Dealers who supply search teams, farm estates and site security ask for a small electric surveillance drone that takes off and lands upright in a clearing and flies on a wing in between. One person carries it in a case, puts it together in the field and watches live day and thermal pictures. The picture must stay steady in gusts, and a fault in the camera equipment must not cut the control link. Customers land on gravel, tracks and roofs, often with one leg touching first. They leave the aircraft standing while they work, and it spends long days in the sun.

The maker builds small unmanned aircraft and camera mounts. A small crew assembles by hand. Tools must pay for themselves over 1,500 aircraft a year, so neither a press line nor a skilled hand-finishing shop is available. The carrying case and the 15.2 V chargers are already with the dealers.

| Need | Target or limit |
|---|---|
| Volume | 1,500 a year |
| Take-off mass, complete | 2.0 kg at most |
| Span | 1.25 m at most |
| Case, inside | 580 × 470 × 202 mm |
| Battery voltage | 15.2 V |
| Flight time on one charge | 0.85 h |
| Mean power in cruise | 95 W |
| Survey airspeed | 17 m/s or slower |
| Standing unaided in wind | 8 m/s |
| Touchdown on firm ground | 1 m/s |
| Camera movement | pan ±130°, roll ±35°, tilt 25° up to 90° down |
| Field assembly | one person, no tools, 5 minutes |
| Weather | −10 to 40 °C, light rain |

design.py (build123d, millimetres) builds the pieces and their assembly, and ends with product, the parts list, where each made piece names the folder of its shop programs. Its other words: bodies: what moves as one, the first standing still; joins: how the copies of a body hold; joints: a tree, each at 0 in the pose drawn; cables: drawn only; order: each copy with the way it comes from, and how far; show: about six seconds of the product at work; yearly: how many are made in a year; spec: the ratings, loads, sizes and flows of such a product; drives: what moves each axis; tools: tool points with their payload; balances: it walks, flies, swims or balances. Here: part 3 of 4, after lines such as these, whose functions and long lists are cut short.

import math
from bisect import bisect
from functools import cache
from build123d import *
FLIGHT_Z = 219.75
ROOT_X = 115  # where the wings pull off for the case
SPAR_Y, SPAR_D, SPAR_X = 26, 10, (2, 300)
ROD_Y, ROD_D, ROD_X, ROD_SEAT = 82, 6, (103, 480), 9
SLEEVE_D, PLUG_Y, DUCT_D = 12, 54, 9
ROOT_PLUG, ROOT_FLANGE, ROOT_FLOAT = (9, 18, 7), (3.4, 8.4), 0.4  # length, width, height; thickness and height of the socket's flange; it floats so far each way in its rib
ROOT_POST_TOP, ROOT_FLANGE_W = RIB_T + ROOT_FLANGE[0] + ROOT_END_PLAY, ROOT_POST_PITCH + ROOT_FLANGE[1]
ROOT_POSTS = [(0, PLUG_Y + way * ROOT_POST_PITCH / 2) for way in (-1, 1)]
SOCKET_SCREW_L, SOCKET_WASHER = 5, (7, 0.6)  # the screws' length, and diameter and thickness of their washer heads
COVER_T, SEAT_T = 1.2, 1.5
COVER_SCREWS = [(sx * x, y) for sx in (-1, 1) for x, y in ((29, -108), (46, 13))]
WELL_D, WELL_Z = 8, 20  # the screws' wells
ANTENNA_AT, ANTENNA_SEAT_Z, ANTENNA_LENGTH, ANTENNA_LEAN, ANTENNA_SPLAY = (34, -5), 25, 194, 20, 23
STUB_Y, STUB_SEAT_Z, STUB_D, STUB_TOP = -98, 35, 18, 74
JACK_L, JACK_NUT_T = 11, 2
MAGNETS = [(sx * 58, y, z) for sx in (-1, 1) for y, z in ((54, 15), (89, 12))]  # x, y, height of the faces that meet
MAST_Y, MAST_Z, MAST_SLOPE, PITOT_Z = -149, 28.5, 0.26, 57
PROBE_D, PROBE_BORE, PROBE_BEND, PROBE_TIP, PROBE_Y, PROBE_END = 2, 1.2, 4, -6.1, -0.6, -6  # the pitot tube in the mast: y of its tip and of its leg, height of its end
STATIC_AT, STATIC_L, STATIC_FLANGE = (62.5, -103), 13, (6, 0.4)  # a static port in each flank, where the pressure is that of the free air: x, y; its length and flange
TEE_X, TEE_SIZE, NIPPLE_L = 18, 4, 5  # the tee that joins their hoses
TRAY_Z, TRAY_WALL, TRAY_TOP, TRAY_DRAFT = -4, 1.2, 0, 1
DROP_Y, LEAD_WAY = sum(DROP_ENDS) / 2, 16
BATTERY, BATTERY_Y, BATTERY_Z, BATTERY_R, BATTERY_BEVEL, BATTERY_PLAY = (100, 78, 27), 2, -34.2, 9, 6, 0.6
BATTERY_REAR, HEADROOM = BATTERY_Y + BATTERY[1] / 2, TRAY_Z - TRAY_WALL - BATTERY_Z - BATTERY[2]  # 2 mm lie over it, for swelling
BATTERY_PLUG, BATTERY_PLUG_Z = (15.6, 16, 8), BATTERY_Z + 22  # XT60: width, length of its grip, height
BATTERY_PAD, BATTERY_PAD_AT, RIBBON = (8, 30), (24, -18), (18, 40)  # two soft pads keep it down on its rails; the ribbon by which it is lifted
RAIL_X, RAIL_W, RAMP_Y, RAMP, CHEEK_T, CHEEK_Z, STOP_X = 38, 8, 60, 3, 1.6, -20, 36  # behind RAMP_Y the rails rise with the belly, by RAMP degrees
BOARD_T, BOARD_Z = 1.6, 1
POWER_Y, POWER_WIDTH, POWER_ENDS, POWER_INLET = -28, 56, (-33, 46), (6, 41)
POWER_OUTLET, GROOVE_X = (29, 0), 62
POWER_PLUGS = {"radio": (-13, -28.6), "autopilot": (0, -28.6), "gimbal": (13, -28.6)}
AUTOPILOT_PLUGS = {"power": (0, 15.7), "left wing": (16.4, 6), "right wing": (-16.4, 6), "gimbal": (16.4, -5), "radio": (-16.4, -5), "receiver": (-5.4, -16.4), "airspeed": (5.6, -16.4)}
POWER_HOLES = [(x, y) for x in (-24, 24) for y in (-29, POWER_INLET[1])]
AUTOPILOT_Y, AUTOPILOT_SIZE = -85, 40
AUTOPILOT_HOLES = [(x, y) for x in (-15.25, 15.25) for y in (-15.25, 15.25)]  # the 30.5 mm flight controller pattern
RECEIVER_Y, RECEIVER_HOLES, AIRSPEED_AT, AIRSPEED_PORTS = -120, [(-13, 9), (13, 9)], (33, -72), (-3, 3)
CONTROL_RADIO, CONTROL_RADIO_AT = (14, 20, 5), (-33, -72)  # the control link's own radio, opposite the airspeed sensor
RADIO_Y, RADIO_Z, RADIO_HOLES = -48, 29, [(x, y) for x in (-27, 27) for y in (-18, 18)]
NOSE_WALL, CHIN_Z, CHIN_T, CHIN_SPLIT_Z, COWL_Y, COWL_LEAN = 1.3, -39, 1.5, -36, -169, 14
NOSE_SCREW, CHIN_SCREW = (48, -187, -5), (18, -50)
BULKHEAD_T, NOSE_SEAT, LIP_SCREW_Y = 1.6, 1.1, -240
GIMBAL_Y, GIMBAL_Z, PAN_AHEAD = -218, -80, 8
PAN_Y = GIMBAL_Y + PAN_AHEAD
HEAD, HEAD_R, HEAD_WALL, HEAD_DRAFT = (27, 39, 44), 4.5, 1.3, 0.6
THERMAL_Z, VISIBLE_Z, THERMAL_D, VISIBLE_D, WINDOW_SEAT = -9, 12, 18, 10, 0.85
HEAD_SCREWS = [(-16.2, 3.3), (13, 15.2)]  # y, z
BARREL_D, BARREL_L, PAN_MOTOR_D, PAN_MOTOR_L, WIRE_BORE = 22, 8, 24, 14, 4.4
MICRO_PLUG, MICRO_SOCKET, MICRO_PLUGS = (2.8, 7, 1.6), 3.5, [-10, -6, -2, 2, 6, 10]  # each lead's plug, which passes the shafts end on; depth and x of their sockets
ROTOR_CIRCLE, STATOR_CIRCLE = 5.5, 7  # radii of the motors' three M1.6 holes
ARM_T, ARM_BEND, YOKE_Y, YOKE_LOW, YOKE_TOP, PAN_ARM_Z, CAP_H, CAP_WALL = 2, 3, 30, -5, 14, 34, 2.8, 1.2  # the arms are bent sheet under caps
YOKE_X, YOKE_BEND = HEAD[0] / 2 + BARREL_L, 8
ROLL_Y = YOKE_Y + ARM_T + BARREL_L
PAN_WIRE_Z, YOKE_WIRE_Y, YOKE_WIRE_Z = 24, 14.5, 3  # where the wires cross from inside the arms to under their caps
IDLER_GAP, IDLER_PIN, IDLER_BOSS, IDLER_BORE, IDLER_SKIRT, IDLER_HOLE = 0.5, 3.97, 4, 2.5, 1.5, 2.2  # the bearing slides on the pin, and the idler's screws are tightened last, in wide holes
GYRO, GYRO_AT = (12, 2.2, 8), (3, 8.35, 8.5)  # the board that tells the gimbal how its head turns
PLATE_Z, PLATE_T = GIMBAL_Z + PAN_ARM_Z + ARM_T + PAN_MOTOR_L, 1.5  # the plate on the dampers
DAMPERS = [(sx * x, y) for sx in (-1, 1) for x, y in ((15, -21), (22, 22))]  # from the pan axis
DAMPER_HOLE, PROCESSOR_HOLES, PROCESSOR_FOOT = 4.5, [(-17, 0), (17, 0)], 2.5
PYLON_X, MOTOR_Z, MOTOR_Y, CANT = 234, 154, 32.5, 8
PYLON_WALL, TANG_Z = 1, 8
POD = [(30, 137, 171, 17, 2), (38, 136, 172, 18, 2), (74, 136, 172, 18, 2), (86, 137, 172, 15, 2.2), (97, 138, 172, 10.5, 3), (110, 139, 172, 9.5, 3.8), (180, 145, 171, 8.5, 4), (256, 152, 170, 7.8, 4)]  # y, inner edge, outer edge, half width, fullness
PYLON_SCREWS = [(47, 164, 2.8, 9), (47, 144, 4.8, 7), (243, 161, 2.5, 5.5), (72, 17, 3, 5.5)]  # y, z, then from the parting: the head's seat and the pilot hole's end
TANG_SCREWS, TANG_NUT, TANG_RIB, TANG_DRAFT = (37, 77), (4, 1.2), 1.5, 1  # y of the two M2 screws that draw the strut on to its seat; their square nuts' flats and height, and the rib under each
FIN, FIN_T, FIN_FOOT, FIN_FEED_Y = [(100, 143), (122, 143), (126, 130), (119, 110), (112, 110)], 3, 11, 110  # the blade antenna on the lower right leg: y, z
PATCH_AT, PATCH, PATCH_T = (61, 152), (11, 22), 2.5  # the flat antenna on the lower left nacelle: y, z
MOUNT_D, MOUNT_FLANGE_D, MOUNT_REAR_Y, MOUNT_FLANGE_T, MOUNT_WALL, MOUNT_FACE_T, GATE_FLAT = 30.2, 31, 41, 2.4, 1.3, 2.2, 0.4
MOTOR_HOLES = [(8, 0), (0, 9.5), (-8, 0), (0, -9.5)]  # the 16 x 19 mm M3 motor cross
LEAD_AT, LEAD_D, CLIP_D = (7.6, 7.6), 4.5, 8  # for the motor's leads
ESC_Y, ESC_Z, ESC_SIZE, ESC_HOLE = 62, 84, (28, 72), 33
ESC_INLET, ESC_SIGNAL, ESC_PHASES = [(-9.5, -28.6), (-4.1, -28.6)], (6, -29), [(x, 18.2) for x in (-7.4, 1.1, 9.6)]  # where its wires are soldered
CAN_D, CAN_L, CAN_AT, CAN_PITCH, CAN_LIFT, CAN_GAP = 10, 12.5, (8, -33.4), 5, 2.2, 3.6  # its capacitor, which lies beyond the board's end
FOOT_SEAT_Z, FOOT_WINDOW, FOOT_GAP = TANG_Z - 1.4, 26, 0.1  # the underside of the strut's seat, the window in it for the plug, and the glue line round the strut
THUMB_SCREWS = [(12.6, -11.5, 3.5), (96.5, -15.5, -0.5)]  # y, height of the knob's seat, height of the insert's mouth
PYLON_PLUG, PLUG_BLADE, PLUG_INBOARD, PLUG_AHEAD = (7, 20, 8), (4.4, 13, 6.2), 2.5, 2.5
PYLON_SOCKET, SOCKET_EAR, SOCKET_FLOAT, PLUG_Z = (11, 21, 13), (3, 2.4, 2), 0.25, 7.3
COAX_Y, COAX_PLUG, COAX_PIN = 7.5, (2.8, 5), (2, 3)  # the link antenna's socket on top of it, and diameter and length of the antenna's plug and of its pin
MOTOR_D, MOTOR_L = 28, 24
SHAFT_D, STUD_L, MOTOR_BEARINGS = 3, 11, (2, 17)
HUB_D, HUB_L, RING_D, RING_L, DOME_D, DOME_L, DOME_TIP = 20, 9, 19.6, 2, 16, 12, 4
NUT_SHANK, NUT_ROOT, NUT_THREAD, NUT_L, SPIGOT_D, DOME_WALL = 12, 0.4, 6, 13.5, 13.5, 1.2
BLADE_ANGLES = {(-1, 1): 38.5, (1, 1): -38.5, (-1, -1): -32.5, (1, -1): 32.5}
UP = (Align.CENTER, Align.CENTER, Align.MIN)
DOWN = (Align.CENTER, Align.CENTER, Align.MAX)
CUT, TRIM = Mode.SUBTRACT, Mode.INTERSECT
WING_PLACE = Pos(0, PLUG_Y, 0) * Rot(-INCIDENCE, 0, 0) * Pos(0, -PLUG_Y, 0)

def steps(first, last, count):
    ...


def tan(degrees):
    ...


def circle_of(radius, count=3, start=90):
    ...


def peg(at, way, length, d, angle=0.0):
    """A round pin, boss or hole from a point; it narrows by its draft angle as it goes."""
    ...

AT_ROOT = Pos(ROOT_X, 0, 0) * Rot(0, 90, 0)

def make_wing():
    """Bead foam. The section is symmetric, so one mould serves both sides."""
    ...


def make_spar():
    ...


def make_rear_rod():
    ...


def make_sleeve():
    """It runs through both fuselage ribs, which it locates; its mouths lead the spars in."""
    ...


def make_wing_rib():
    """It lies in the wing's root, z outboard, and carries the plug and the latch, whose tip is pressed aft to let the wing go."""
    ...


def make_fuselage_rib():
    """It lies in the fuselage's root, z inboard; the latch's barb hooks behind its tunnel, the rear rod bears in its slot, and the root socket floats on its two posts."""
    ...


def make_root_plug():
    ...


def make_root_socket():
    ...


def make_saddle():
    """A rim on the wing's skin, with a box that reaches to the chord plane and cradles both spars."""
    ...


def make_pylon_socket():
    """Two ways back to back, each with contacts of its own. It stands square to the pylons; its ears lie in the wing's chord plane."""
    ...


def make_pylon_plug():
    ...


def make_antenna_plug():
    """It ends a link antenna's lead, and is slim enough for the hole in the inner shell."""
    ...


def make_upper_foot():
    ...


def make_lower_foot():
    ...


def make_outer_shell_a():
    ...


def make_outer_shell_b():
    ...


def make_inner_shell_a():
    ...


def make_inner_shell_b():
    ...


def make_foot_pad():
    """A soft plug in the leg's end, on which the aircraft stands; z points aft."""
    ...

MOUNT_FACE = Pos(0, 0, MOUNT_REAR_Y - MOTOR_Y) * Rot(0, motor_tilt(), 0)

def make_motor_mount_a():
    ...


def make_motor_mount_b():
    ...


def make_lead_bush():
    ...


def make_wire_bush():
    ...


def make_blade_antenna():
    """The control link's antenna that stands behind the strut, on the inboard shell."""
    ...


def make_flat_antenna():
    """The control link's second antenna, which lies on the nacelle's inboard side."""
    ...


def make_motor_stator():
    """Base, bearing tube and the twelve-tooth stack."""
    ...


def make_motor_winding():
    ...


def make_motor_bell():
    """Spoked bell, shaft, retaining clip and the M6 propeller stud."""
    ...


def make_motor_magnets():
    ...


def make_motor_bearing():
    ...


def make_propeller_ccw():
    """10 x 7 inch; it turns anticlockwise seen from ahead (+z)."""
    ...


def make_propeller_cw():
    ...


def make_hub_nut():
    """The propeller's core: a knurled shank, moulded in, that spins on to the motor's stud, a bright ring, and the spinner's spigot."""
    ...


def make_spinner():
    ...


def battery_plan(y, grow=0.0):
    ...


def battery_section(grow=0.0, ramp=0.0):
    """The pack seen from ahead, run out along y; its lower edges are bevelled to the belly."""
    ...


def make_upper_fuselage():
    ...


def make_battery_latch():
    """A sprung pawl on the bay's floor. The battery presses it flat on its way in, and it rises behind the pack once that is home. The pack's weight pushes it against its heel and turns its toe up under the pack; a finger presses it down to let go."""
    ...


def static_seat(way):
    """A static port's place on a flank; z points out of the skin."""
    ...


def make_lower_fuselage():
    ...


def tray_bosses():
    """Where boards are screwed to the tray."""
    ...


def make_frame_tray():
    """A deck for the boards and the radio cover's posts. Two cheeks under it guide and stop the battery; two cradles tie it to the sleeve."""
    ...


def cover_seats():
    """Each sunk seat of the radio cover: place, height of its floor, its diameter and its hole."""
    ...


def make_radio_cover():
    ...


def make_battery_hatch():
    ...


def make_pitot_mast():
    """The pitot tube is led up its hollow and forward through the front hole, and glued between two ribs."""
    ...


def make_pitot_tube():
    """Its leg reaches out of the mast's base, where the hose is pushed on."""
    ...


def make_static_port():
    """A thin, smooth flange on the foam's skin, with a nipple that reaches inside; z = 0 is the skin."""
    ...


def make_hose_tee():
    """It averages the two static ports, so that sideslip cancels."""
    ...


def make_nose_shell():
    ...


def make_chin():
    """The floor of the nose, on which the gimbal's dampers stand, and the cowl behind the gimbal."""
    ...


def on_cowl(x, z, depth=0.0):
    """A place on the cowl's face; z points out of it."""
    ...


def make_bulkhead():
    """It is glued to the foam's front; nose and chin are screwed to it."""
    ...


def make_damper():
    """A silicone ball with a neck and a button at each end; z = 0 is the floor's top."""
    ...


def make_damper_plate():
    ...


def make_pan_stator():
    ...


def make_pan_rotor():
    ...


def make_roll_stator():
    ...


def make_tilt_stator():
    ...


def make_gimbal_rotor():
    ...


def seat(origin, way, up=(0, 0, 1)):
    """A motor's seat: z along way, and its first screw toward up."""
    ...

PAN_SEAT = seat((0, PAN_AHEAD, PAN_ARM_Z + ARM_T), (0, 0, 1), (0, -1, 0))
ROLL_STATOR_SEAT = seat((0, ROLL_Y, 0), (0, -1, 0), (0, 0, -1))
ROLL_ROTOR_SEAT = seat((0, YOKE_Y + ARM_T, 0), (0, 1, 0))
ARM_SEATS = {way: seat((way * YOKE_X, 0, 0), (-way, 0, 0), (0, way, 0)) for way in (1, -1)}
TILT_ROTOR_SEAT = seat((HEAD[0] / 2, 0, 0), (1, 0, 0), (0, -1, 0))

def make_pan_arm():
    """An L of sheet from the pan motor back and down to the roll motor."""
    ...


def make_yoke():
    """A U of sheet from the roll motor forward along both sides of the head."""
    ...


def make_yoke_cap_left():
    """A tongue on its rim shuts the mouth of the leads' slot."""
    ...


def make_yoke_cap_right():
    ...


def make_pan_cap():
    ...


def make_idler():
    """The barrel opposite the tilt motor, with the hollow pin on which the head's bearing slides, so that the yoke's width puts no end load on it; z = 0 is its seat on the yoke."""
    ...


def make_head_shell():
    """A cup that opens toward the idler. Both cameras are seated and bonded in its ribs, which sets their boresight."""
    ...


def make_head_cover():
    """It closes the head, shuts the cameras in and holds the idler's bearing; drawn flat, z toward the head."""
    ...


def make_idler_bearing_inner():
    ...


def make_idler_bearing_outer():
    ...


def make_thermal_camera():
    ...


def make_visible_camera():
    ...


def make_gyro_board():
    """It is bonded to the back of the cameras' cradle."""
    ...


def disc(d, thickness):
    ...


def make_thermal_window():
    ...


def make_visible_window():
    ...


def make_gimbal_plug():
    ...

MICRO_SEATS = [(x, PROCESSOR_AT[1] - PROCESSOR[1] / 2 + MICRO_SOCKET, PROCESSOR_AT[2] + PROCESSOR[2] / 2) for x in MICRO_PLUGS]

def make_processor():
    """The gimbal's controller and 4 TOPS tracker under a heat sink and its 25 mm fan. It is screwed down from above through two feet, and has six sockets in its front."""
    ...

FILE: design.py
# ---------------------------------------------------------------- boards and bought units


def board(size, holes, d, middle=0.0):
    with BuildPart() as pcb:
        with BuildSketch():
            with Locations((0, middle)):
                RectangleRounded(*size, 2)
            with Locations(*holes):
                Circle(d / 2, mode=CUT)
        extrude(amount=BOARD_T)
    return pcb.part


def make_power_board():
    (front, rear), (x, y) = POWER_ENDS, POWER_INLET
    with BuildPart() as pcb:
        add(board((POWER_WIDTH, rear - front), POWER_HOLES, 2.4, (front + rear) / 2))
        with Locations((-x, y), (x, y)):  # for the battery's leads
            Hole(3.75 / 2)
    return pcb.part


def make_flight_controller():
    return board((AUTOPILOT_SIZE, AUTOPILOT_SIZE), AUTOPILOT_HOLES, 2.4)


def make_speed_controller():
    with BuildPart() as pcb:
        add(board(ESC_SIZE, [(0, -ESC_HOLE), (0, ESC_HOLE)], 2.4))
        with Locations(*ESC_INLET, *ESC_PHASES):
            Hole(1.75 / 2)
        with Locations(CAN_AT):
            with GridLocations(CAN_PITCH, 1, 2, 1):
                Hole(0.5)
    return pcb.part


def make_bus_capacitor():
    """A radial can that lies flat, its leads bent down into the board; z = 0 is the board's underside."""
    with BuildPart() as can:
        add(peg((0, -CAN_GAP, CAN_LIFT), (0, -1, 0), CAN_L, CAN_D))
        for x in (-CAN_PITCH / 2, CAN_PITCH / 2):
            add([peg((x, 0.3, CAN_LIFT), (0, -1, 0), CAN_GAP + 1, 0.6), peg((x, 0, CAN_LIFT + 0.4), (0, 0, -1), CAN_LIFT + 1, 0.9)])
    return can.part


def make_satellite_receiver():
    with BuildPart() as module:
        add(board((32, 24), RECEIVER_HOLES, 2.4))
        with Locations((0, 0, BOARD_T)):
            Box(17, 16, 3, align=UP)
    return module.part


def make_airspeed_sensor():
    """Its two nipples point forward: one for the pitot tube's hose, one for the static ports'."""
    with BuildPart() as sensor:
        Box(14, 20, 10, align=UP)
        add([peg((x, -10, 7.5), (0, -1, 0), 5, PROBE_D) for x in AIRSPEED_PORTS])
    return sensor.part


def make_control_radio():
    """It carries the control link alone, so that no fault in the camera equipment reaches it; z = 0 is its seat on the tray."""
    with BuildPart() as radio:
        Box(*CONTROL_RADIO, align=UP)
    return radio.part


def make_video_radio():
    """It hangs under the cover from its ears: shield can, heat sink and blower; z = 0 is its top."""
    with BuildPart() as radio:
        Box(46, 56, 7, align=DOWN)
        with Locations(*RADIO_HOLES):
            Box(10, 6, BOARD_T, align=DOWN)
            Cylinder(1.2, BOARD_T, align=DOWN, mode=CUT)
        with Locations((0, -15, -7)):
            Cylinder(12.5, 7, align=DOWN)
        with Locations((0, -15, -14)):
            Cylinder(8, 2, align=UP, mode=CUT)
        with Locations((0, 13, -7)):
            with GridLocations(4, 1, 11, 1):
                Box(1, 28, 7, align=DOWN)
    return radio.part


def make_battery():
    """A flat pack; its rear face has an XT60 socket and a pocket for the finger that draws it back, and a ribbon to lift it by lies in a recess on its top."""
    width, length, height = BATTERY
    with BuildPart() as pack:
        extrude(battery_plan(0), amount=height)
        chamfer(pack.edges().group_by(Axis.Z)[-1], 1.2)
        add(battery_section(), mode=TRIM)
        with Locations((0, length / 2, BATTERY_PLUG_Z - BATTERY_Z)):
            Box(BATTERY_PLUG[0] - 2, 16, BATTERY_PLUG[2] - 1.6, mode=CUT)
        with Locations((-26, length / 2, height - 9)):
            Box(20, 12, 11, mode=CUT)
            with Locations((0, -4, 5.5)):
                Box(20, 4, 3, mode=CUT)
        with Locations((0, 0, height)):
            Box(RIBBON[0] + 4, RIBBON[1] + 10, 1.2, align=DOWN, mode=CUT)
        with Locations((0, -5, height - 0.3)):
            Box(*RIBBON, 0.5, align=DOWN)
    return pack.part


def make_battery_plug():
    width, grip, height = BATTERY_PLUG
    with BuildPart() as plug:
        Box(width, grip, height, align=(Align.CENTER, Align.MIN, Align.CENTER))
        chamfer(plug.edges().filter_by(Axis.Y).group_by(Axis.X)[0], 2.4)
        Box(width - 1.96, 7.5, height - 1.56, align=(Align.CENTER, Align.MAX, Align.CENTER))
    return plug.part


def make_battery_pad():
    """A strip 3 thick, drawn as squeezed between tray and battery."""
    with BuildPart() as pad:
        Box(*BATTERY_PAD, HEADROOM, align=DOWN)
    return pad.part


def make_antenna_jack():
    """An SMA bulkhead jack, 1/4-36; z = 0 is the face of its hexagon."""
    with BuildPart() as jack:
        with BuildSketch():
            RegularPolygon(4, 6, major_radius=False)
        extrude(amount=-2)
        Cylinder(6.35 / 2, JACK_L, align=UP)
        Cylinder(2, 6, align=DOWN)
    return jack.part


def make_jack_nut():
    with BuildPart() as nut:
        with BuildSketch():
            RegularPolygon(4, 6, major_radius=False)
            Circle(6.35 / 2, mode=CUT)
        extrude(amount=JACK_NUT_T)
    return nut.part


def make_antenna():
    """A dipole in a tapered blade, on a knuckle over its SMA plug; it leans toward +y."""
    knuckle = 11  # the knuckle folds and swivels under a knock; it is drawn as set
    with BuildPart() as antenna:
        Cylinder(5.5, knuckle, align=UP)
        with Locations((0, 0, knuckle)):
            Sphere(5.9)
        lean = Plane((0, 0, knuckle), x_dir=(1, 0, 0), z_dir=(0, tan(ANTENNA_LEAN), 1))
        add(lean * peg((0, 0, 0), (0, 0, 1), 15, 11.4))
        add(lean * peg((0, 0, 15), (0, 0, 1), 1, 10))
        for height, half, deep, corner in ((16, 5.8, 5.8, 5.6), (ANTENNA_LENGTH - 2, 3.3, 4.4, 1.5)):
            with BuildSketch(lean.offset(height)):
                RectangleRounded(2 * half, 2 * deep, corner)
        loft()
        Cylinder(6.35 / 2, 8, align=UP, mode=CUT)
    return antenna.part


def make_stub_antenna():
    with BuildPart() as stub:
        Cylinder(STUB_D / 2, STUB_TOP - STUB_SEAT_Z - JACK_NUT_T, align=UP)
        fillet(stub.edges().sort_by(Axis.Z)[-1], 1)
        Cylinder(6.35 / 2, 8, align=UP, mode=CUT)
    return stub.part

def screw(d, length, head, height, point=0.0):
    """A pan or button head screw with its recess."""
    r = d / 2
    with BuildPart() as part:
        with BuildSketch(Plane.XZ):
            Polygon((0, -length), (0.2 if point else r * 0.76, -length), (r, (point or 0.12 * d) - length), (r, 0), (head / 2, 0), (head / 2, height * 0.45), (head * 0.3, height), (0, height), align=None)
        revolve(axis=Axis.Z)
        with BuildSketch(Plane.XY.offset(height)):
            Rectangle(head * 0.5, d * 0.22)
            Rectangle(d * 0.22, head * 0.5)
        extrude(amount=-height * 0.6, mode=CUT)
    return part.part


def make_short_screw():
    return screw(2.2, 6.5, 4.2, 1.83, 1.76)


def make_long_screw():
    return screw(2.2, 9.5, 4.2, 1.83, 1.76)


def make_socket_screw():
    """A thread-forming screw with a washer head; z = 0 is the washer's underside."""
    d, thickness = SOCKET_WASHER
    with BuildPart() as part:
        add(Pos(0, 0, thickness) * screw(2.2, SOCKET_SCREW_L + thickness, 4.2, 1.4, 1))
        Cylinder(d / 2, thickness, align=UP)
    return part.part


def make_head_screw():
    return screw(1.7, 5, 3.2, 1.41, 1.36)


def make_gimbal_screw():
    return screw(1.6, 4, 3.2, 1.3)


def make_rotor_screw():
    return screw(1.6, 3, 3.2, 1.3)


def make_foot_screw():
    return screw(2, 5, 4, 1.6)


def make_foot_nut():
    flats, height = TANG_NUT
    with BuildPart() as nut:
        Box(flats, flats, height, align=UP)
        Cylinder(1, height, align=UP, mode=CUT)
    return nut.part


def make_motor_screw():
    return screw(3, 6, 5.6, 2.4)


def make_thumb_screw():
    with BuildPart() as part:
        Cylinder(1.5, 20, align=DOWN)
        Cylinder(5, 7, align=UP)
        chamfer(part.edges().sort_by(Axis.Z)[-1], 0.8)
        with PolarLocations(5.2, 16):
            Cylinder(0.55, 7, align=UP, mode=CUT)
    return part.part


def make_insert():
    with BuildPart() as insert:
        Cylinder(2, 4, align=DOWN)
        Cylinder(1.5, 4, align=DOWN, mode=CUT)
    return insert.part


def make_magnet():
    return disc(6, 3)


# ---------------------------------------------------------------- where the pieces lie

FLY = Pos(0, 0, FLIGHT_Z)
FLIP = Rot(180, 0, 0)
GIMBAL = FLY * Pos(0, GIMBAL_Y, GIMBAL_Z)
WINGS = [FLY * WING_PLACE * Rot(0, turn, 0) for turn in (0, 180)]  # left (+x), right
INBOARD = Pos(ROOT_X, 0, 0) * Rot(0, -90, 0)
CORNERS = [(1, 1), (-1, -1), (-1, 1), (1, -1)]  # side and level of pylons 1 to 4; the first two are of hand A
ROTORS = ["upper left rotor", "lower right rotor", "upper right rotor", "lower left rotor"]
PYLONS = [FLY * Pos(side * PYLON_X, 0, 0) * Rot(0, 90 - 90 * level, 0) for side, level in CORNERS]
HANDS = [side * level for side, level in CORNERS]
MOUNTS = [pylon * Plane((0, MOUNT_REAR_Y, MOTOR_Z), x_dir=(hand, 0, -1), z_dir=(0, -1, 0)).location for pylon, hand in zip(PYLONS, HANDS)]
MOTORS = [mount * MOUNT_FACE for mount in MOUNTS]
CONTROLLERS = [pylon * seat((hand * BOARD_T / 2, ESC_Y, ESC_Z), (-hand, 0, 0)) for pylon, hand in zip(PYLONS, HANDS)]
STATIONS = [FLY * Pos(side * PYLON_X, 0, 0) for side in (1, -1)]
SADDLES = [station * WING_PLACE * Rot(0, turn, 0) for station in STATIONS for turn in (0, 180)]
PAN_STATOR_SEAT = seat((0, PAN_AHEAD, PLATE_Z - GIMBAL_Z), (0, 0, -1), (0, 1, 0))
PLATE = FLY * Pos(0, PAN_Y, PLATE_Z)
ROOTS = [wing * Pos(0, PLUG_Y, 0) * Rot(turn, 0, 0) for wing, turn in zip(WINGS, (0, 180))]  # the guide pin lies the same way up in both wings
PLUGS = [pylon * Pos(-hand * PLUG_INBOARD, PLUG_Y, 0) * Rot(0, 0, 90 - 90 * level) for pylon, hand, (_, level) in zip(PYLONS, HANDS, CORNERS)]
LEADS = [(LEAD_AT[0], hand * LEAD_AT[1]) for hand in HANDS]
MAST_PLACE = FLY * Pos(0, MAST_Y, MAST_Z)
TEE_PLACE = FLY * Pos(TEE_X, STATIC_AT[1], TRAY_Z - TRAY_WALL - TEE_SIZE / 2)
COVER_PLACE = GIMBAL * Plane.YZ.offset(-HEAD[0] / 2).location
JACKS = [FLY * Pos(*at, z) for at, z, *_ in cover_seats()[4:]]


def point(place, at=(0, 0, 0)):
    return [round(v, 3) for v in (place * Pos(*at)).position]


def way_of(place, way=(0, 0, 1)):
    return [round(v, 5) for v in (place * Pos(*way)).position - place.position]


def hub_place(k):
    axis, angle = Vector(way_of(MOTORS[k])), math.radians(BLADE_ANGLES[CORNERS[k]])
    x, z = math.cos(angle), math.sin(angle)
    shaft = Plane(MOTORS[k] * Pos(0, 0, MOTOR_L))
    return Plane(shaft.origin, x_dir=(x, -(x * axis.X + z * axis.Z) / axis.Y, z), z_dir=shaft.z_dir).location


def through(place, circle, thickness):
    """The three screws that go through a wall into a gimbal motor."""
    return [GIMBAL * place * Pos(*at, -thickness) * FLIP for at in circle_of(circle)]


def pylon_screws(rows):
    return [pylon * seat((-hand * depth, y, z), (-hand, 0, 0)) for pylon, hand in zip(PYLONS, HANDS) for y, z, depth, _ in rows]


if __name__ == "__main__":
    wing, spar, rod, wing_rib, fuselage_rib = make_wing(), make_spar(), make_rear_rod(), make_wing_rib(), make_fuselage_rib()
    root_plug, root_socket, saddle, pylon_socket, pylon_plug = make_root_plug(), make_root_socket(), make_saddle(), make_pylon_socket(), make_pylon_plug()
    outer_a, outer_b, inner_a, inner_b = make_outer_shell_a(), make_outer_shell_b(), make_inner_shell_a(), make_inner_shell_b()
    upper_foot, lower_foot, foot_pad = make_upper_foot(), make_lower_foot(), make_foot_pad()
    mount_a, mount_b, capacitor = make_motor_mount_a(), make_motor_mount_b(), make_bus_capacitor()
    stator, winding, bell, magnets, bearing = make_motor_stator(), make_motor_winding(), make_motor_bell(), make_motor_magnets(), make_motor_bearing()
    propeller_ccw, propeller_cw, hub_nut, controller = make_propeller_ccw(), make_propeller_cw(), make_hub_nut(), make_speed_controller()
    short_screw, long_screw, gimbal_screw, rotor_screw, motor_screw = make_short_screw(), make_long_screw(), make_gimbal_screw(), make_rotor_screw(), make_motor_screw()
    head_screw, foot_screw, thumb_screw, insert, magnet = make_head_screw(), make_foot_screw(), make_thumb_screw(), make_insert(), make_magnet()
    lead_bush, spinner, jack_nut, foot_nut = make_lead_bush(), make_spinner(), make_jack_nut(), make_foot_nut()
    antenna_plug, gimbal_plug, static_port, battery_pad = make_antenna_plug(), make_gimbal_plug(), make_static_port(), make_battery_pad()
    jack, antenna, damper, gimbal_bell, socket_screw = make_antenna_jack(), make_antenna(), make_damper(), make_gimbal_rotor(), make_socket_screw()
    assembly = Compound(children=[
        FLY * make_lower_fuselage(),  # Lower fuselage-1
        FLY * make_upper_fuselage(),  # Upper fuselage-1
        FLY * make_frame_tray(),  # Frame tray-1
        WINGS[0] * Pos(0.2 - ROOT_X, SPAR_Y, 0) * Rot(0, 90, 0) * make_sleeve(),  # Spar sleeve-1
        *[place * INBOARD * fuselage_rib for place in WINGS],  # Fuselage rib
        *[place * INBOARD * root_socket for place in ROOTS],  # Root socket
        *[place * INBOARD * Pos(*at, ROOT_POST_TOP) * socket_screw for place in WINGS for at in ROOT_POSTS],  # Socket screw
        FLY * make_bulkhead(),  # Bulkhead-1
        FLY * Pos(0, POWER_Y, BOARD_Z) * make_power_board(),  # Power board-1
        FLY * Pos(0, AUTOPILOT_Y, BOARD_Z) * make_flight_controller(),  # Flight controller-1
        FLY * Pos(0, RECEIVER_Y, BOARD_Z) * make_satellite_receiver(),  # Satellite receiver-1
        FLY * Pos(*AIRSPEED_AT, TRAY_Z) * make_airspeed_sensor(),  # Airspeed sensor-1
        FLY * Pos(*CONTROL_RADIO_AT, TRAY_Z) * make_control_radio(),  # Control radio-1
        *[FLY * Pos(x, y, BOARD_Z + BOARD_T) * short_screw for x, y in tray_bosses()],  # Board screw
        MAST_PLACE * make_pitot_mast(),  # Pitot mast-1
        MAST_PLACE * make_pitot_tube(),  # Pitot tube-1
        *[FLY * static_seat(way) * static_port for way in (1, -1)],  # Static port
        TEE_PLACE * make_hose_tee(),  # Hose tee-1
        FLY * make_radio_cover(),  # Radio cover-1
        FLY * Pos(0, RADIO_Y, RADIO_Z) * make_video_radio(),  # Video radio-1
        *[FLY * Pos(x, RADIO_Y + y, RADIO_Z - BOARD_T) * FLIP * short_screw for x, y in RADIO_HOLES],  # Radio screw
        *[place * Pos(0, 0, -SEAT_T) * jack for place in JACKS],  # Antenna jack
        *[place * jack_nut for place in JACKS],  # Jack nut
        *[place * Pos(0, 0, JACK_NUT_T) * Rot(0, 0, turn) * antenna for place, turn in zip(JACKS, (ANTENNA_SPLAY, -ANTENNA_SPLAY))],  # Video antenna
        JACKS[2] * Pos(0, 0, JACK_NUT_T) * make_stub_antenna(),  # Satellite antenna-1
        *[FLY * Pos(x, y, WELL_Z) * long_screw for x, y in COVER_SCREWS],  # Cover screw
        FLY * Pos(0, BATTERY_Y, BATTERY_Z) * make_battery(),  # Battery-1
        FLY * Pos(0, BATTERY_REAR, BATTERY_PLUG_Z) * make_battery_plug(),  # Battery plug-1
        FLY * make_battery_latch(),  # Battery latch-1
        *[FLY * Pos(way * BATTERY_PAD_AT[0], BATTERY_PAD_AT[1], TRAY_Z - TRAY_WALL) * battery_pad for way in (1, -1)],  # Battery pad
        FLY * make_battery_hatch(),  # Battery hatch-1
        *[FLY * Pos(x, y, z - drop) * magnet for drop in (3, 0) for x, y, z in MAGNETS],  # Hatch magnet
        FLY * make_nose_shell(),  # Nose shell-1
        FLY * make_chin(),  # Chin-1
        *[FLY * seat((way * (NOSE_SCREW[0] + NOSE_SEAT), *NOSE_SCREW[1:]), (way, 0, 0)) * short_screw for way in (-1, 1)],  # Nose screw
        FLY * Pos(0, LIP_SCREW_Y, CHIN_Z) * FLIP * long_screw,  # Lip screw-1
        *[FLY * on_cowl(way * CHIN_SCREW[0], CHIN_SCREW[1]) * short_screw for way in (-1, 1)],  # Chin screw
        *[FLY * Pos(x, PAN_Y + y, CHIN_Z + CHIN_T) * damper for x, y in DAMPERS],  # Damper
        PLATE * make_damper_plate(),  # Damper plate-1
        PLATE * Pos(0, 0, PLATE_T) * make_processor(),  # Gimbal processor-1
        *[PLATE * Pos(*at, PLATE_T + PROCESSOR_FOOT) * short_screw for at in PROCESSOR_HOLES],  # Processor screw, thread lock
        *[PLATE * Pos(x, y, PLATE_T + z) * gimbal_plug for x, y, z in MICRO_SEATS],  # Gimbal plug
        GIMBAL * PAN_STATOR_SEAT * make_pan_stator(),  # Pan stator-1
        GIMBAL * PAN_SEAT * make_pan_rotor(),  # Pan rotor-1
        GIMBAL * make_pan_arm(),  # Pan arm-1
        GIMBAL * seat((0, ROLL_Y + ARM_T, 0), (0, 1, 0)) * make_pan_cap(),  # Pan arm cap-1
        GIMBAL * ROLL_STATOR_SEAT * make_roll_stator(),  # Roll stator-1
        GIMBAL * ROLL_ROTOR_SEAT * gimbal_bell,  # Roll rotor-1
        GIMBAL * make_yoke(),  # Yoke-1
        GIMBAL * seat((YOKE_X + ARM_T, 0, 0), (1, 0, 0)) * make_yoke_cap_left(),  # Left yoke cap-1
        GIMBAL * seat((-YOKE_X - ARM_T, 0, 0), (-1, 0, 0), (0, 0, -1)) * make_yoke_cap_right(),  # Right yoke cap-1
        GIMBAL * ARM_SEATS[1] * make_tilt_stator(),  # Tilt stator-1
        GIMBAL * TILT_ROTOR_SEAT * gimbal_bell,  # Tilt rotor-1
        GIMBAL * ARM_SEATS[-1] * make_idler(),  # Idler-1
        COVER_PLACE * Pos(0, 0, -IDLER_BOSS) * make_idler_bearing_inner(),  # Idler bearing inner-1
        COVER_PLACE * Pos(0, 0, -IDLER_BOSS) * make_idler_bearing_outer(),  # Idler bearing outer-1
        GIMBAL * make_head_shell(),  # Head shell-1
        COVER_PLACE * make_head_cover(),  # Head cover-1
        *[COVER_PLACE * Pos(*at) * FLIP * head_screw for at in HEAD_SCREWS],  # Head screw
        GIMBAL * seat((0, 0, THERMAL_Z), (0, -1, 0)) * make_thermal_camera(),  # Thermal camera-1
        GIMBAL * seat((0, 0, VISIBLE_Z), (0, -1, 0)) * make_visible_camera(),  # Visible camera-1
        GIMBAL * Pos(*GYRO_AT) * make_gyro_board(),  # Gimbal gyro-1
        GIMBAL * seat((0, WINDOW_SEAT - HEAD[1] / 2, THERMAL_Z), (0, -1, 0)) * make_thermal_window(),  # Thermal window-1
        GIMBAL * seat((0, WINDOW_SEAT - HEAD[1] / 2, VISIBLE_Z), (0, -1, 0)) * make_visible_window(),  # Visible window-1
        *[place * gimbal_screw for place in through(PAN_STATOR_SEAT, STATOR_CIRCLE, PLATE_T)],  # Pan stator screw, thread lock
        *[place * gimbal_screw for place in through(PAN_SEAT, ROTOR_CIRCLE, ARM_T) + through(ROLL_STATOR_SEAT, STATOR_CIRCLE, ARM_T)],  # Pan arm screw, thread lock
        *[place * gimbal_screw for place in through(ROLL_ROTOR_SEAT, ROTOR_CIRCLE, ARM_T) + through(ARM_SEATS[1], STATOR_CIRCLE, ARM_T) + through(ARM_SEATS[-1], STATOR_CIRCLE, ARM_T)],  # Yoke screw, thread lock
        GIMBAL * ARM_SEATS[1] * Pos(0, 0, -ARM_T) * make_wire_bush(),  # Wire bush-1
        *[place * rotor_screw for place in through(TILT_ROTOR_SEAT, ROTOR_CIRCLE, HEAD_WALL)],  # Tilt rotor screw, thread lock
        *[place * wing for place in WINGS],  # Wing
        *[place * Pos(SPAR_X[0], SPAR_Y, 0) * Rot(0, 90, 0) * spar for place in WINGS],  # Spar
        *[place * Pos(ROD_X[0], ROD_Y, 0) * Rot(0, 90, 0) * rod for place in WINGS],  # Rear rod
        *[place * AT_ROOT * wing_rib for place in WINGS],  # Wing rib
        *[place * AT_ROOT * root_plug for place in ROOTS],  # Root plug
        *[place * saddle for place in SADDLES],  # Saddle
        *[place * Pos(-side * PLUG_INBOARD, PLUG_Y, 0) * pylon_socket for place, side in zip(STATIONS, (1, -1))],  # Pylon socket
        *[place * outer_a for place in PYLONS[:2]],  # Outer pylon shell A
        *[place * outer_b for place in PYLONS[2:]],  # Outer pylon shell B
        *[place * inner_a for place in PYLONS[:2]],  # Inner pylon shell A
        *[place * inner_b for place in PYLONS[2:]],  # Inner pylon shell B
        *[place * long_screw for place in pylon_screws(PYLON_SCREWS[:2])],  # Nacelle screw
        *[place * short_screw for place in pylon_screws(PYLON_SCREWS[2:])],  # Pylon screw
        *[place * pylon_plug for place in PLUGS],  # Pylon plug
        *[place * seat((0, POD[-1][0], (POD[-1][1] + POD[-1][2]) / 2), (0, 1, 0)) * foot_pad for place in PYLONS],  # Landing pad
        PYLONS[1] * make_blade_antenna(),  # Blade antenna-1
        PYLONS[3] * make_flat_antenna(),  # Flat antenna-1
        *[place * Pos(0, -COAX_Y, PLUG_Z + PYLON_PLUG[2]) * antenna_plug for place in PLUGS[1::2]],  # Antenna plug
        *[place * Pos(0, y, TANG_Z + TANG_RIB) * foot_nut for place in PYLONS for y in TANG_SCREWS],  # Foot nut
        *[place * Pos(0, y, FOOT_SEAT_Z) * FLIP * foot_screw for place in PYLONS for y in TANG_SCREWS],  # Foot screw
        *[place * upper_foot for place in PYLONS[::2]],  # Upper pylon foot
        *[place * lower_foot for place in PYLONS[1::2]],  # Lower pylon foot
        *[place * Pos(0, y, mouth) * FLIP * insert for place in PYLONS[::2] for y, _, mouth in THUMB_SCREWS],  # Foot insert
        *[place * Pos(0, y, -knob) * thumb_screw for place in PYLONS[1::2] for y, knob, _ in THUMB_SCREWS],  # Thumb screw
        *[place * controller for place in CONTROLLERS],  # Speed controller
        *[place * Pos(0, y, BOARD_T) * short_screw for place in CONTROLLERS for y in (-ESC_HOLE, ESC_HOLE)],  # Controller screw
        *[place * Pos(*CAN_AT) * capacitor for place in CONTROLLERS],  # Bus capacitor
        *[place * mount_a for place in MOUNTS[:2]],  # Motor mount A
        *[place * mount_b for place in MOUNTS[2:]],  # Motor mount B
        *[place * Pos(*at, -MOUNT_FACE_T) * lead_bush for place, at in zip(MOTORS, LEADS)],  # Lead bush
        *[place * stator for place in MOTORS],  # Motor stator
        *[place * winding for place in MOTORS],  # Motor winding
        *[place * Pos(0, 0, z) * bearing for place in MOTORS for z in MOTOR_BEARINGS],  # Motor bearing
        *[place * bell for place in MOTORS],  # Motor bell
        *[place * magnets for place in MOTORS],  # Motor magnet ring
        *[place * Pos(*at, -MOUNT_FACE_T) * FLIP * motor_screw for place in MOTORS for at in MOTOR_HOLES],  # Motor screw, thread lock
        *[hub_place(k) * propeller_ccw for k in (0, 1)],  # Propeller CCW
        *[hub_place(k) * propeller_cw for k in (2, 3)],  # Propeller CW
        *[hub_place(k) * hub_nut for k in (0, 1)],  # Right hand hub nut
        *[hub_place(k) * hub_nut for k in (2, 3)],  # Left hand hub nut
        *[hub_place(k) * Pos(0, 0, HUB_L + RING_L) * spinner for k in range(4)],  # Spinner
    ])


# ---------------------------------------------------------------- the product


def copies(name, *numbers):
    return [f"{name}-{n}" for n in numbers]


def run_of(name, first, count):
    return copies(name, *range(first, first + count))


def put(names, way=None, travel=30, **more):
    return {"put": [names] if isinstance(names, str) else names, **({"from": list(way), "travel": travel} if way else {}), **more}


def made(folder, material, finish, **more):
    return {"folder": folder, "material": material, "finish": finish, **more}


def bought(name, material, finish, grams, **more):
    return {"bought": name, "material": material, "finish": finish, "grams": grams, **more}


def tapped(places, d, pitch, depth):
    return [{"male": False, "d": d, "pitch": pitch, "from": [x, y, 0], "to": [x, y, depth]} for x, y in places]


def lead(d, finish, *stretches, beside=0.0, lift=0.0):
    """A cable through stretches of (body, place, points). In a level harness it lies so far beside and above the middle line."""
    stops = [(body, Vector(point(place, at))) for body, place, *points in stretches for at in points]
    legs = [(b - a).normalized() for (_, a), (_, b) in zip(stops, stops[1:])]
    ways = [legs[0], *((a + b).normalized() for a, b in zip(legs, legs[1:])), legs[-1]]
    shifted = [at + Vector(way.Y * beside, -way.X * beside, lift) for (_, at), way in zip(stops, ways)]
    return {"d": d, "finish": finish, "through": [[body, [round(v, 2) for v in at], [round(v, 3) for v in way]] for (body, _), at, way in zip(stops, shifted, ways)]}


def in_hull(d, finish, *points, **lie):
    return lead(d, finish, (AIR, FLY, *points), **lie)


def power_socket(name):
    x, y = POWER_PLUGS[name]
    return (x, POWER_Y + y, SOCKET_Z)


def autopilot_socket(name):
    x, y = AUTOPILOT_PLUGS[name]
    return (x, AUTOPILOT_Y + y, SOCKET_Z)


def wing_cables(s):
    """Plus, minus, throttle pair and the link antenna's coax, from the boards to the root socket and on to the pylon socket."""
    way_out = [(s * (GROOVE_X - 1), 12, -8), (s * GROOVE_X, SPAR_Y, -9.8), (s * (GROOVE_X + 1), 38, -8.4), (s * 69, 48, -2.8), (s * 82, 51.5, -0.8), (s * (ROOT_X - ROOT_PLUG[0]), PLUG_Y, -0.8)]
    y = POWER_Y + POWER_OUTLET[1]
    outlet = [(s * POWER_OUTLET[0], y, TOP + 4), (s * 47, y, TOP + 3.5), (s * 58, y + 9, 2.5), (s * 61, -4, -3.5)]
    throttle = [autopilot_socket("left wing" if s > 0 else "right wing"), (s * 19, -77, 9), (s * 38, -52, 9), (s * 54, -26, 9), (s * 60, -4, -2)]
    socket_z = TRAY_Z + CONTROL_RADIO[2] - 2  # the harness's lift brings it to the control radio's top
    if s > 0:  # between the boards to the other side
        coax = [(-30, -67, socket_z), (-22, -63, 3), (0, -63, 3), (20, -63, 4), (30, -57, 6), (39, -46, 8), (50, -24, 11), (60, -4, -1)]
    else:
        coax = [(-37, -66, socket_z), (-41, -58, 3), (-48, -42, 8), (-55, -26, 9), (-60, -4, -1)]
    duct = (AIR, WINGS[s < 0], (ROOT_X + ROOT_PLUG[0], PLUG_Y, -0.8 * s), (180, PLUG_Y, -0.8 * s), (PYLON_X - PLUG_INBOARD - PYLON_SOCKET[0] / 2, PLUG_Y, -0.8 * s))
    wires = [(3, RED, outlet, 1.55, 0), (3, DARK, outlet, -1.55, 0), (1.4, WHITE, throttle, 0.8, 2.3), (1.1, DARK, coax, -0.8, 2.3)]
    return [cable for d, finish, start, beside, lift in wires for cable in (in_hull(d, finish, *start, *way_out, beside=beside, lift=lift), lead(d, finish, duct, beside=beside, lift=lift))]


def battery_cables():
    """From the battery's plug, round and over the sleeve to the power board; 40 mm more than drawn lets the plug lie outside while the battery is changed."""
    y, z, r, inlet = BATTERY_REAR + BATTERY_PLUG[1], BATTERY_PLUG_Z, 14.8, POWER_Y + POWER_INLET[1]
    loop = [(y + r * math.sin(t), z + r - r * math.cos(t)) for t in steps(0, math.pi, 4)]
    return [in_hull(4.5, finish, *((way * 3.6, *at) for at in loop), (way * 5, inlet + 15, z + 2 * r), (way * POWER_INLET[0], inlet + 4.4, z + 2 * r - 4.6), (way * POWER_INLET[0], inlet, TOP)) for way, finish in ((1, RED), (-1, DARK))]


def pylon_cables(k):
    """From the plug to the speed controller's back, from there to the motor, and from a lower pylon's plug to its antenna."""
    pylon, esc, hand, plug_top = PYLONS[k], CONTROLLERS[k], HANDS[k], PLUG_Z + PYLON_PLUG[2]
    plug_x, cables = -hand * PLUG_INBOARD, []
    for (x, y), d, finish, contact, lane in zip([*ESC_INLET, ESC_SIGNAL], (2.2, 2.2, 1.2), (RED, DARK, WHITE), (-4, 0, 4), (3.6, 1.2, -1.2)):
        last = [(x, y - 13, 0.5 - lane)] if x < 0 else [(-0.5, y - 18, 3), (0.5, y - 10, -0.5), (3, y - 7.5, -2.6)]  # the throttle lead goes round the capacitor
        cables += [lead(d, finish, (AIR, pylon, (plug_x, PLUG_Y + contact, plug_top), (hand * lane, PLUG_Y + contact + 2, 25)), (AIR, esc, *last, (x, y - 4, -2.2), (x, y, -0.6)))]
    for (x, y), past, (u, v) in zip(ESC_PHASES, (-5.5, 4.4, 7.4), circle_of(1.1)):
        hole = (LEADS[k][0] + u, LEADS[k][1] + v)
        cables += [lead(1.8, DARK, (AIR, esc, (x, y, -0.6), (x, y + 5, -2), (past, ESC_HOLE, -2), (past / 2, 50, -2.5)), (AIR, pylon, (hand * 5 + u, 60 + v, 149)), (AIR, MOTORS[k], *((*hole, z) for z in (-15, -6, 5.5))))]
    if k % 2:
        y, z = PATCH_AT
        feed = [(-0.8, FIN_FEED_Y, 139), (-0.8, FIN_FEED_Y - 0.5, 143), (0, 102, 148), (0, 90, 145)] if hand > 0 else [(18, y, z), (14, y + 0.5, z), (8, 72, 151), (2, 80, 144)]
        cables += [lead(1.1, DARK, (AIR, pylon, *feed, (0, 81, 134), (0, 80, 110), (0, 79, 44), (0, 77.5, 32), (plug_x, 66, 28.5), (plug_x, PLUG_Y + COAX_Y + 0.6, 24), (plug_x, PLUG_Y + COAX_Y, plug_top + COAX_PLUG[1])))]
    return cables


def gimbal_cables():
    """Micro-coax, one lead to each motor's driver, to each camera and to the head's gyro. Each comes on its unit and is threaded plug first, outward through the hollow shafts and the arms' holes, before the processor and the caps go on."""
    plate, cap = PLATE_Z - GIMBAL_Z, 0.8
    plugs = [(AIR, PLATE * Pos(0, 0, PLATE_T), (x, y - MICRO_PLUG[1], z), (x, y - MICRO_PLUG[1] - 2.8, z - 2.8), (x, y - MICRO_PLUG[1], z - 5.4), (x * 0.6, -8, z - 5.4)) for x, y, z in MICRO_SEATS]
    pan = [(AIR, GIMBAL, (0, PAN_AHEAD - 1.6, plate + PLATE_T + 1.8), (0, PAN_AHEAD, plate - 2)), (PAN, GIMBAL, (0, PAN_AHEAD - 0.8, PAN_ARM_Z + 2), (0, PAN_AHEAD + 2.4, PAN_ARM_Z - 1.1), (0, 33, PAN_ARM_Z - 1), (0, ROLL_Y - 2, PAN_ARM_Z - 5))]
    back, side = ROLL_Y + ARM_T + cap, YOKE_X + ARM_T + cap
    roll = [(PAN, GIMBAL, (0, ROLL_Y + 1, PAN_WIRE_Z), (0, back, PAN_WIRE_Z - 4), (0, back, PAN_WIRE_Z - 7), (0, back, 6), (0, back, 3), (0, ROLL_Y, -0.5)), (ROLL, GIMBAL, (-0.5, YOKE_Y + 2, 0), (3, YOKE_Y - cap, 1), (12, YOKE_Y - 1, 2), (YOKE_X - 3.2, 26.5, YOKE_WIRE_Z), (YOKE_X - 1.6, 19, YOKE_WIRE_Z))]
    tilt = [(ROLL, GIMBAL, (YOKE_X + 1, YOKE_WIRE_Y, YOKE_WIRE_Z), (side, YOKE_WIRE_Y - 4, 3.4), (side, 6.5, 3), (side, 2.8, 1.2), (YOKE_X, -0.5, 0))]
    ends = [
        [(AIR, GIMBAL, (-5, 14, plate + 4), (2, 24, plate + 3.5), (5, 25.5, plate), (4.5, 22.5, plate - 3), (4, PAN_AHEAD + 11.3, plate - 3))],
        [*pan, (PAN, GIMBAL, (0, ROLL_Y - 1.2, 18), (0, ROLL_Y - 1.2, BARREL_D / 2))],
        [*pan, *roll, (ROLL, GIMBAL, (YOKE_X - 1.2, 15, 1), (YOKE_X - 1.2, BARREL_D / 2, 0))],
        [*pan, *roll, *tilt, (HEAD_BODY, GIMBAL, (HEAD[0] / 2, 0, 0), (11.4, 0.6, -1.2), (10.3, 2, -3.5))],
        [*pan, *roll, *tilt, (HEAD_BODY, GIMBAL, (HEAD[0] / 2, 0, 0), (10.8, 0.6, 2.4), (7.5, 3, 7))],
        [*pan, *roll, *tilt, (HEAD_BODY, GIMBAL, (HEAD[0] / 2, 0, 0), (11.3, 2, 0), (11.3, 7, 0.8), (10.8, 10.2, 3.4), (8, GYRO_AT[1] + 1.3, GYRO_AT[2] - 1))],
    ]
    return [lead(0.7, DARK, plug, *stretches) for plug, stretches in zip(plugs, ends)]

def hull_cables():
    radio, nose = RADIO_Z - 4, [(0, -150, 5), (0, -172, 0), (0, -184, -12), (0, PAN_Y + 18, PLATE_Z + PLATE_T + 8)]
    to_nose = lambda x: [(x, y, z) for _, y, z in nose]
    x, y = AIRSPEED_AT
    return [
        in_hull(2, WHITE, power_socket("autopilot"), (0, -58, 9), (0, -63, 12.5), (0, -68, 9), autopilot_socket("power")),
        in_hull(2, RED, power_socket("radio"), (-15, -56, 10), (-26, -52, 12.5), (-31, -47, 19), (-23, RADIO_Y + 3, radio)),
        in_hull(1.5, WHITE, autopilot_socket("radio"), (-19, -89, 9.5), (-27, -84, 7.5), (-32, -78, TRAY_Z + CONTROL_RADIO[2] + 0.5)),
        in_hull(2, WHITE, autopilot_socket("receiver"), (-5.8, -103, 10), (-9, -111, 14), (-12, -119, 9), (-12.4, RECEIVER_Y - 1, TOP)),
        in_hull(1.6, WHITE, autopilot_socket("airspeed"), (7, -100, 10), (13, -90, 13), (21, -79, 12.5), (x - 7, y, TRAY_Z + 8)),
        in_hull(2, RED, power_socket("gimbal"), (16, -59, 10), (18, -80, 15), (15, -112, 13), *to_nose(10)),
        in_hull(1.5, WHITE, autopilot_socket("gimbal"), (16, -93, 9), (11, -114, 10), *to_nose(6)),
        in_hull(2.4, "blue rubber", (-10, RADIO_Y - 28, radio), (-10, -86, 23), (-12, -118, 18), *to_nose(-8)),
        *(in_hull(1.1, DARK, (s * 12, RADIO_Y + 28, radio), (s * 17, -17, 23), (s * 27, -12, 13.5), (s * 33, -6, 12.5), (s * ANTENNA_AT[0], ANTENNA_AT[1], ANTENNA_SEAT_Z - SEAT_T - 6)) for s in (1, -1)),
        in_hull(1.1, DARK, (0, RECEIVER_Y, TOP + 3), (0, -118, 10), (0, -103, 17), (0, STUB_Y, STUB_SEAT_Z - SEAT_T - 6)),
    ]


def hoses():
    """Silicone, 1.6 x 3: from the pitot tube to the airspeed sensor, from each static port to the tee, and from there round the tray's edge to the sensor."""
    (x, y), z, reach, tube = AIRSPEED_AT, TRAY_Z + 7.5, TEE_SIZE / 2 + NIPPLE_L, MAST_Y + PROBE_Y
    total, static = (x + port for port in AIRSPEED_PORTS)
    return [
        in_hull(3, "clear", (0, tube, MAST_Z + PROBE_END), (0, tube + 0.5, 17), (3, tube + 9, 9), (12, -126, 8), (18.5, -110, 6), (total - 2, y - 26, z + 1.5), (total, y - 15, z)),
        *(lead(3, "clear", (AIR, FLY * static_seat(way), (0, 0, -STATIC_L), (0, 0, -STATIC_L - 3)), (AIR, TEE_PLACE, (way * 38 - TEE_X, 0, -0.5), (way * reach, 0, 0))) for way in (1, -1)),
        lead(3, "clear", (AIR, TEE_PLACE, (0, -reach, 0), (3, -reach - 8, -0.5)), (AIR, FLY, (31, -126, -8), (40, -121, -3.5), (42, -111, 1.5), (static + 2, y - 26, z), (static, y - 15, z))),
    ]


def pylon_names(k):
    """Outer shell, inner shell, foot, propeller and hub nut of pylon k."""
    hand, n = "AB"[k // 2], k % 2 + 1
    return f"Outer pylon shell {hand}-{n}", f"Inner pylon shell {hand}-{n}", f"{('Upper', 'Lower')[k % 2]} pylon foot-{k // 2 + 1}", f"Propeller {('CCW', 'CW')[k // 2]}-{n}", f"{('Right', 'Left')[k // 2]} hand hub nut-{n}"


def mount_name(k):
    return f"Motor mount {'AB'[k // 2]}-{k % 2 + 1}"


def pylon_joins(k):
    """The nylon shells are primed and bonded with a structural acrylic."""
    outer, inner, foot, propeller, nut = pylon_names(k)
    n = k + 1
    joins = [[outer, inner, "glue"], [foot, outer, "glue"], [foot, inner, "glue"], [f"Pylon plug-{n}", outer, "glue"], [f"Pylon plug-{n}", inner, "glue"], [f"Landing pad-{n}", outer, "glue"], [propeller, nut, "overmould"], [f"Spinner-{n}", nut, "glue"], [f"Lead bush-{n}", mount_name(k), "press"]]
    joins += [[f"Bus capacitor-{n}", f"Speed controller-{n}", "solder"], [f"Bus capacitor-{n}", outer, "glue"]]
    inserts = [[name, foot, "press"] for name in run_of("Foot insert", k + 1, 2)]  # knurled, and sunk in hot
    return joins + ([[LINK_ANTENNAS[k], inner, "glue"], [f"Antenna plug-{n // 2}", f"Pylon plug-{n}", "press"]] if k % 2 else inserts)


def pylon_steps(k):
    """A link antenna is stuck on its inner shell and plugged in before the shells are closed. An upper pylon has none, and a drop of silicone shuts its opening. With the two nacelle screws out, motor and mount draw out forward and unplug; the glued pylon with its speed controller is a spare part."""
    outer, inner, foot, propeller, nut = pylon_names(k)
    n, inboard, root = k + 1, way_of(PYLONS[k], (-HANDS[k], 0, 0)), way_of(PYLONS[k], (0, 0, -1))
    back = way_of(MOTORS[k], (0, 0, -1))
    motor = [put([f"Motor {part}-{n}" for part in ("stator", "winding", "bell", "magnet ring")] + run_of("Motor bearing", 2 * k + 1, 2)), put(mount_name(k), back), put(f"Lead bush-{n}", back), put(run_of("Motor screw, thread lock", 4 * k + 1, 4), back)]
    controller = [put(f"Speed controller-{n}"), put(f"Bus capacitor-{n}", inboard)]
    pylon = [put(outer), put(f"@controller {n}", inboard), put(f"Pylon plug-{n}", inboard), put(run_of("Controller screw", 2 * k + 1, 2), inboard), put(run_of("Foot nut", 2 * k + 1, 2), inboard)]
    lid = [{"group": f"inner shell {n}", "steps": [put(inner), put(LINK_ANTENNAS[k], inboard)]}] if k % 2 else []
    pylon += [put(f"Antenna plug-{n // 2}", path=[[-5 * v for v in root], [30 * v for v in inboard]]), put(f"@inner shell {n}", inboard)] if k % 2 else [put(inner, inboard)]
    pylon += [put(run_of("Pylon screw", 2 * k + 1, 2), inboard), put(f"Landing pad-{n}", BEHIND), put(foot, root), put(run_of("Foot screw", 2 * k + 1, 2), root)]
    pylon += [put(f"@drive {n}", AHEAD, 40), put(run_of("Nacelle screw", 2 * k + 1, 2), inboard)]
    pylon += [] if k % 2 else [put(run_of("Foot insert", k + 1, 2), root)]
    rotor = [put(nut), put(propeller, back), put(f"Spinner-{n}", way_of(MOTORS[k]))]  # the nut lies in the mould and the propeller is shot round it
    return [{"group": f"drive {n}", "steps": motor}, {"group": f"controller {n}", "steps": controller}, *lid, {"group": f"pylon {n}", "steps": pylon}, {"group": f"propeller {n}", "steps": rotor}]


def wing_joins(n):
    wing, saddles = f"Wing-{n}", run_of("Saddle", 2 * n - 1, 2)
    joins = [[wing, f"Spar-{n}", "glue"], [wing, f"Rear rod-{n}", "glue"], [f"Wing rib-{n}", wing, "glue"], [f"Root plug-{n}", f"Wing rib-{n}", "glue"], [f"Wing rib-{n}", f"Fuselage rib-{n}", "snap"]]
    joins += [[saddle, other, "glue"] for saddle in saddles for other in (wing, f"Spar-{n}", f"Rear rod-{n}")]
    joins += [[f"Wing rib-{n}", tube, "glue"] for tube in (f"Spar-{n}", f"Rear rod-{n}")]
    return joins + [[f"Fuselage rib-{n}", other, "glue"] for other in ("Lower fuselage-1", "Upper fuselage-1", "Spar sleeve-1")]


def wing_steps(n):
    """The harness comes finished: its root plug is let into the saddles' opening and drawn along the duct into the rib."""
    root, up, down = way_of(WINGS[n - 1], (-1, 0, 0)), way_of(WING_PLACE), way_of(WING_PLACE, (0, 0, -1))
    panel = [put(f"Wing-{n}"), put([f"Spar-{n}", f"Rear rod-{n}"], root, 380)]
    duct = [[(ROOT_X - PYLON_X) * v for v in root], [30 * v for v in up]]
    return [*panel, put(f"Wing rib-{n}", root, 130), put(f"Root plug-{n}", path=duct), put(f"Saddle-{2 * n}", down), put(f"Pylon socket-{n}", up), put(f"Saddle-{2 * n - 1}", up)]


ABOVE, BELOW, AHEAD, BEHIND, LEFT, RIGHT = (0, 0, 1), (0, 0, -1), (0, -1, 0), (0, 1, 0), (1, 0, 0), (-1, 0, 0)
FOAM, SHELL, PANEL, BLACK, DARK_METAL = "#a4a5b0 foam", "#4a4a50 plastic", "#7d7d8c plastic", "#161618 plastic", "#1b1b1d anodised aluminium"
MOTOR = "brushless outrunner motor 2212, 800 Kv, 4S, 20 A, sensorless, bullet plugs, M6 stud of its propeller's hand with nylon locking patch"
PAN_MOTOR = "brushless gimbal motor 2006 with magnetic encoder, driver and travel stop, hollow shaft, 12 V"
ROLL_MOTOR, TILT_MOTOR = (f"brushless gimbal {axis} motor 1802 with magnetic encoder, driver and travel stop, hollow shaft, 12 V" for axis in ("roll", "tilt"))
PAN_THREADS, STATOR_THREADS = (tapped(circle_of(STATOR_CIRCLE), 1.6, 0.35, round(length * 0.35, 1)) for length in (PAN_MOTOR_L, BARREL_L))
ROTOR_THREADS = tapped(circle_of(ROTOR_CIRCLE), 1.6, 0.35, 2.4)
SMA = {"d": 6.35, "pitch": 0.706}  # 1/4-36
SMA_NUT = [{"male": False, **SMA, "from": [0, 0, 0], "to": [0, 0, 8]}]
SHORT, LONG, M16 = {"bought": "TAPPING 2.2x6.5", "finish": "blackened steel"}, {"bought": "TAPPING 2.2x9.5", "finish": "blackened steel"}, {"bought": "ISO7045 M1.6x4", "finish": "blackened steel"}
HUB_THREAD = [{"male": False, "d": NUT_THREAD, "pitch": 1, "from": [0, 0, 0], "to": [0, 0, NUT_L]}]  # M6 x 1; left-handed on the clockwise rotors, so that the drive tightens every propeller
AIR, PAN, ROLL, HEAD_BODY = "airframe", "pan arm", "yoke", "camera head"
LINK_ANTENNAS = {1: "Blade antenna-1", 3: "Flat antenna-1"}
TOP = BOARD_Z + BOARD_T
SOCKET_Z = TOP + 3
RAMP_RUN = DROP_Y + BATTERY[1] / 2 - RAMP_Y
RED, DARK, WHITE = "red rubber", "black rubber", "white rubber"

# Supply rails
#   VBAT 15.2 V, 60 A peak: battery -> XT60 -> 4 mm2 leads -> shunt on the power board -> an XT60, 1.5 mm2 leads and a 40 A root socket for each wing (30 A peak, 10 A in hover) -> a 20 A way of the pylon socket for each speed controller (15 A peak)
#   VBAT, fused 1.5 A each: power board -> video radio (6 W); power board -> gimbal processor with its fan (8 W). A short in the payload leaves the control link alive
#   5 V, 1 A: converter on the power board -> flight controller -> control radio, satellite receiver, airspeed sensor; 3.3 V is made on each board
#   The gimbal's signal line passes a digital isolator on the flight controller, whose far side the gimbal processor feeds
# Drives and sensors
#   Each rotor motor: its speed controller, three phase leads with 2 mm bullet plugs and 40 mm of slack in the nacelle; no brake or encoder, the controller reads the back voltage
#   Each speed controller: a throttle line of its own from the flight controller, on its own contact in the root plug and the pylon socket; it limits its rotor to 8,500 rpm, brakes with 0.05 N m at most, and cuts off when the rotor stalls
#   Pan, roll and tilt motors with their encoders, both cameras and the gyro in the head: gimbal processor, a micro-coax lead and a keyed plug each, through the hollow shafts
#   Airspeed sensor: one hose from the pitot tube, one from the tee between the static ports in the fuselage's flanks
#   There is no stop button: the motors run only while armed by radio, and pulling the battery plug isolates everything
#   The leads to the radio cover and to the gimbal are cut 60 mm longer than drawn, so that both lift off while plugged in
CABLES = [*battery_cables(), *wing_cables(1), *wing_cables(-1), *(cable for k in range(4) for cable in pylon_cables(k)), *hull_cables(), *hoses(), *gimbal_cables()]

product = {
    "name": "Swan Voyager K8T V2 tail-sitter VTOL fixed-wing surveillance drone",
    "yearly": 1500,
    "balances": True,  # it flies; on the ground it stands nose up on its four landing pads
    "pieces": {
        "Lower fuselage": made("lower_fuselage", "foam", FOAM),  # expanded polypropylene, moulded at 45 g/l
        "Upper fuselage": made("upper_fuselage", "foam", FOAM),
        "Wing": made("wing", "foam", FOAM),
        "Frame tray": made("frame_tray", "PC-ABS", BLACK),
        "Bulkhead": made("bulkhead", "PC-ABS", BLACK),
        "Fuselage rib": made("fuselage_rib", "PC-ABS", BLACK),
        "Wing rib": made("wing_rib", "PC-ABS", BLACK),
        "Pitot mast": made("pitot_mast", "ASA", "#5c5d63 plastic"),
        "Pitot tube": made("pitot_tube", "stainless steel 304", "steel"),
        "Radio cover": made("radio_cover", "ASA", PANEL),
        "Battery hatch": made("battery_hatch", "ASA", PANEL),
        "Battery latch": made("battery_latch", "PC-ABS", BLACK),
        "Nose shell": made("nose_shell", "ASA", "#3c3c3f plastic"),
        "Chin": made("chin", "ASA", "#3c3c3f plastic"),
        "Saddle": made("saddle", "ASA", SHELL),
        "Upper pylon foot": made("upper_foot", "ASA", SHELL),
        "Lower pylon foot": made("lower_foot", "ASA", SHELL),
        "Outer pylon shell A": made("outer_shell_a", "PA6-GF30", SHELL),
        "Outer pylon shell B": made("outer_shell_b", "PA6-GF30", SHELL),
        "Inner pylon shell A": made("inner_shell_a", "PA6-GF30", SHELL),
        "Inner pylon shell B": made("inner_shell_b", "PA6-GF30", SHELL),
        "Landing pad": made("foot_pad", "rubber EPDM", "#3c3c3f rubber"),
        "Motor mount A": made("motor_mount_a", "aluminium A380", "#55555b paint"),
        "Motor mount B": made("motor_mount_b", "aluminium A380", "#55555b paint"),
        "Propeller CCW": made("propeller_ccw", "PA6-GF30", BLACK),
        "Propeller CW": made("propeller_cw", "PA6-GF30", BLACK),
        "Right hand hub nut": made("hub_nut_right", "aluminium 6061-T6", "anodised aluminium", threads=HUB_THREAD),
        "Left hand hub nut": made("hub_nut_left", "aluminium 6061-T6", "anodised aluminium", threads=HUB_THREAD),
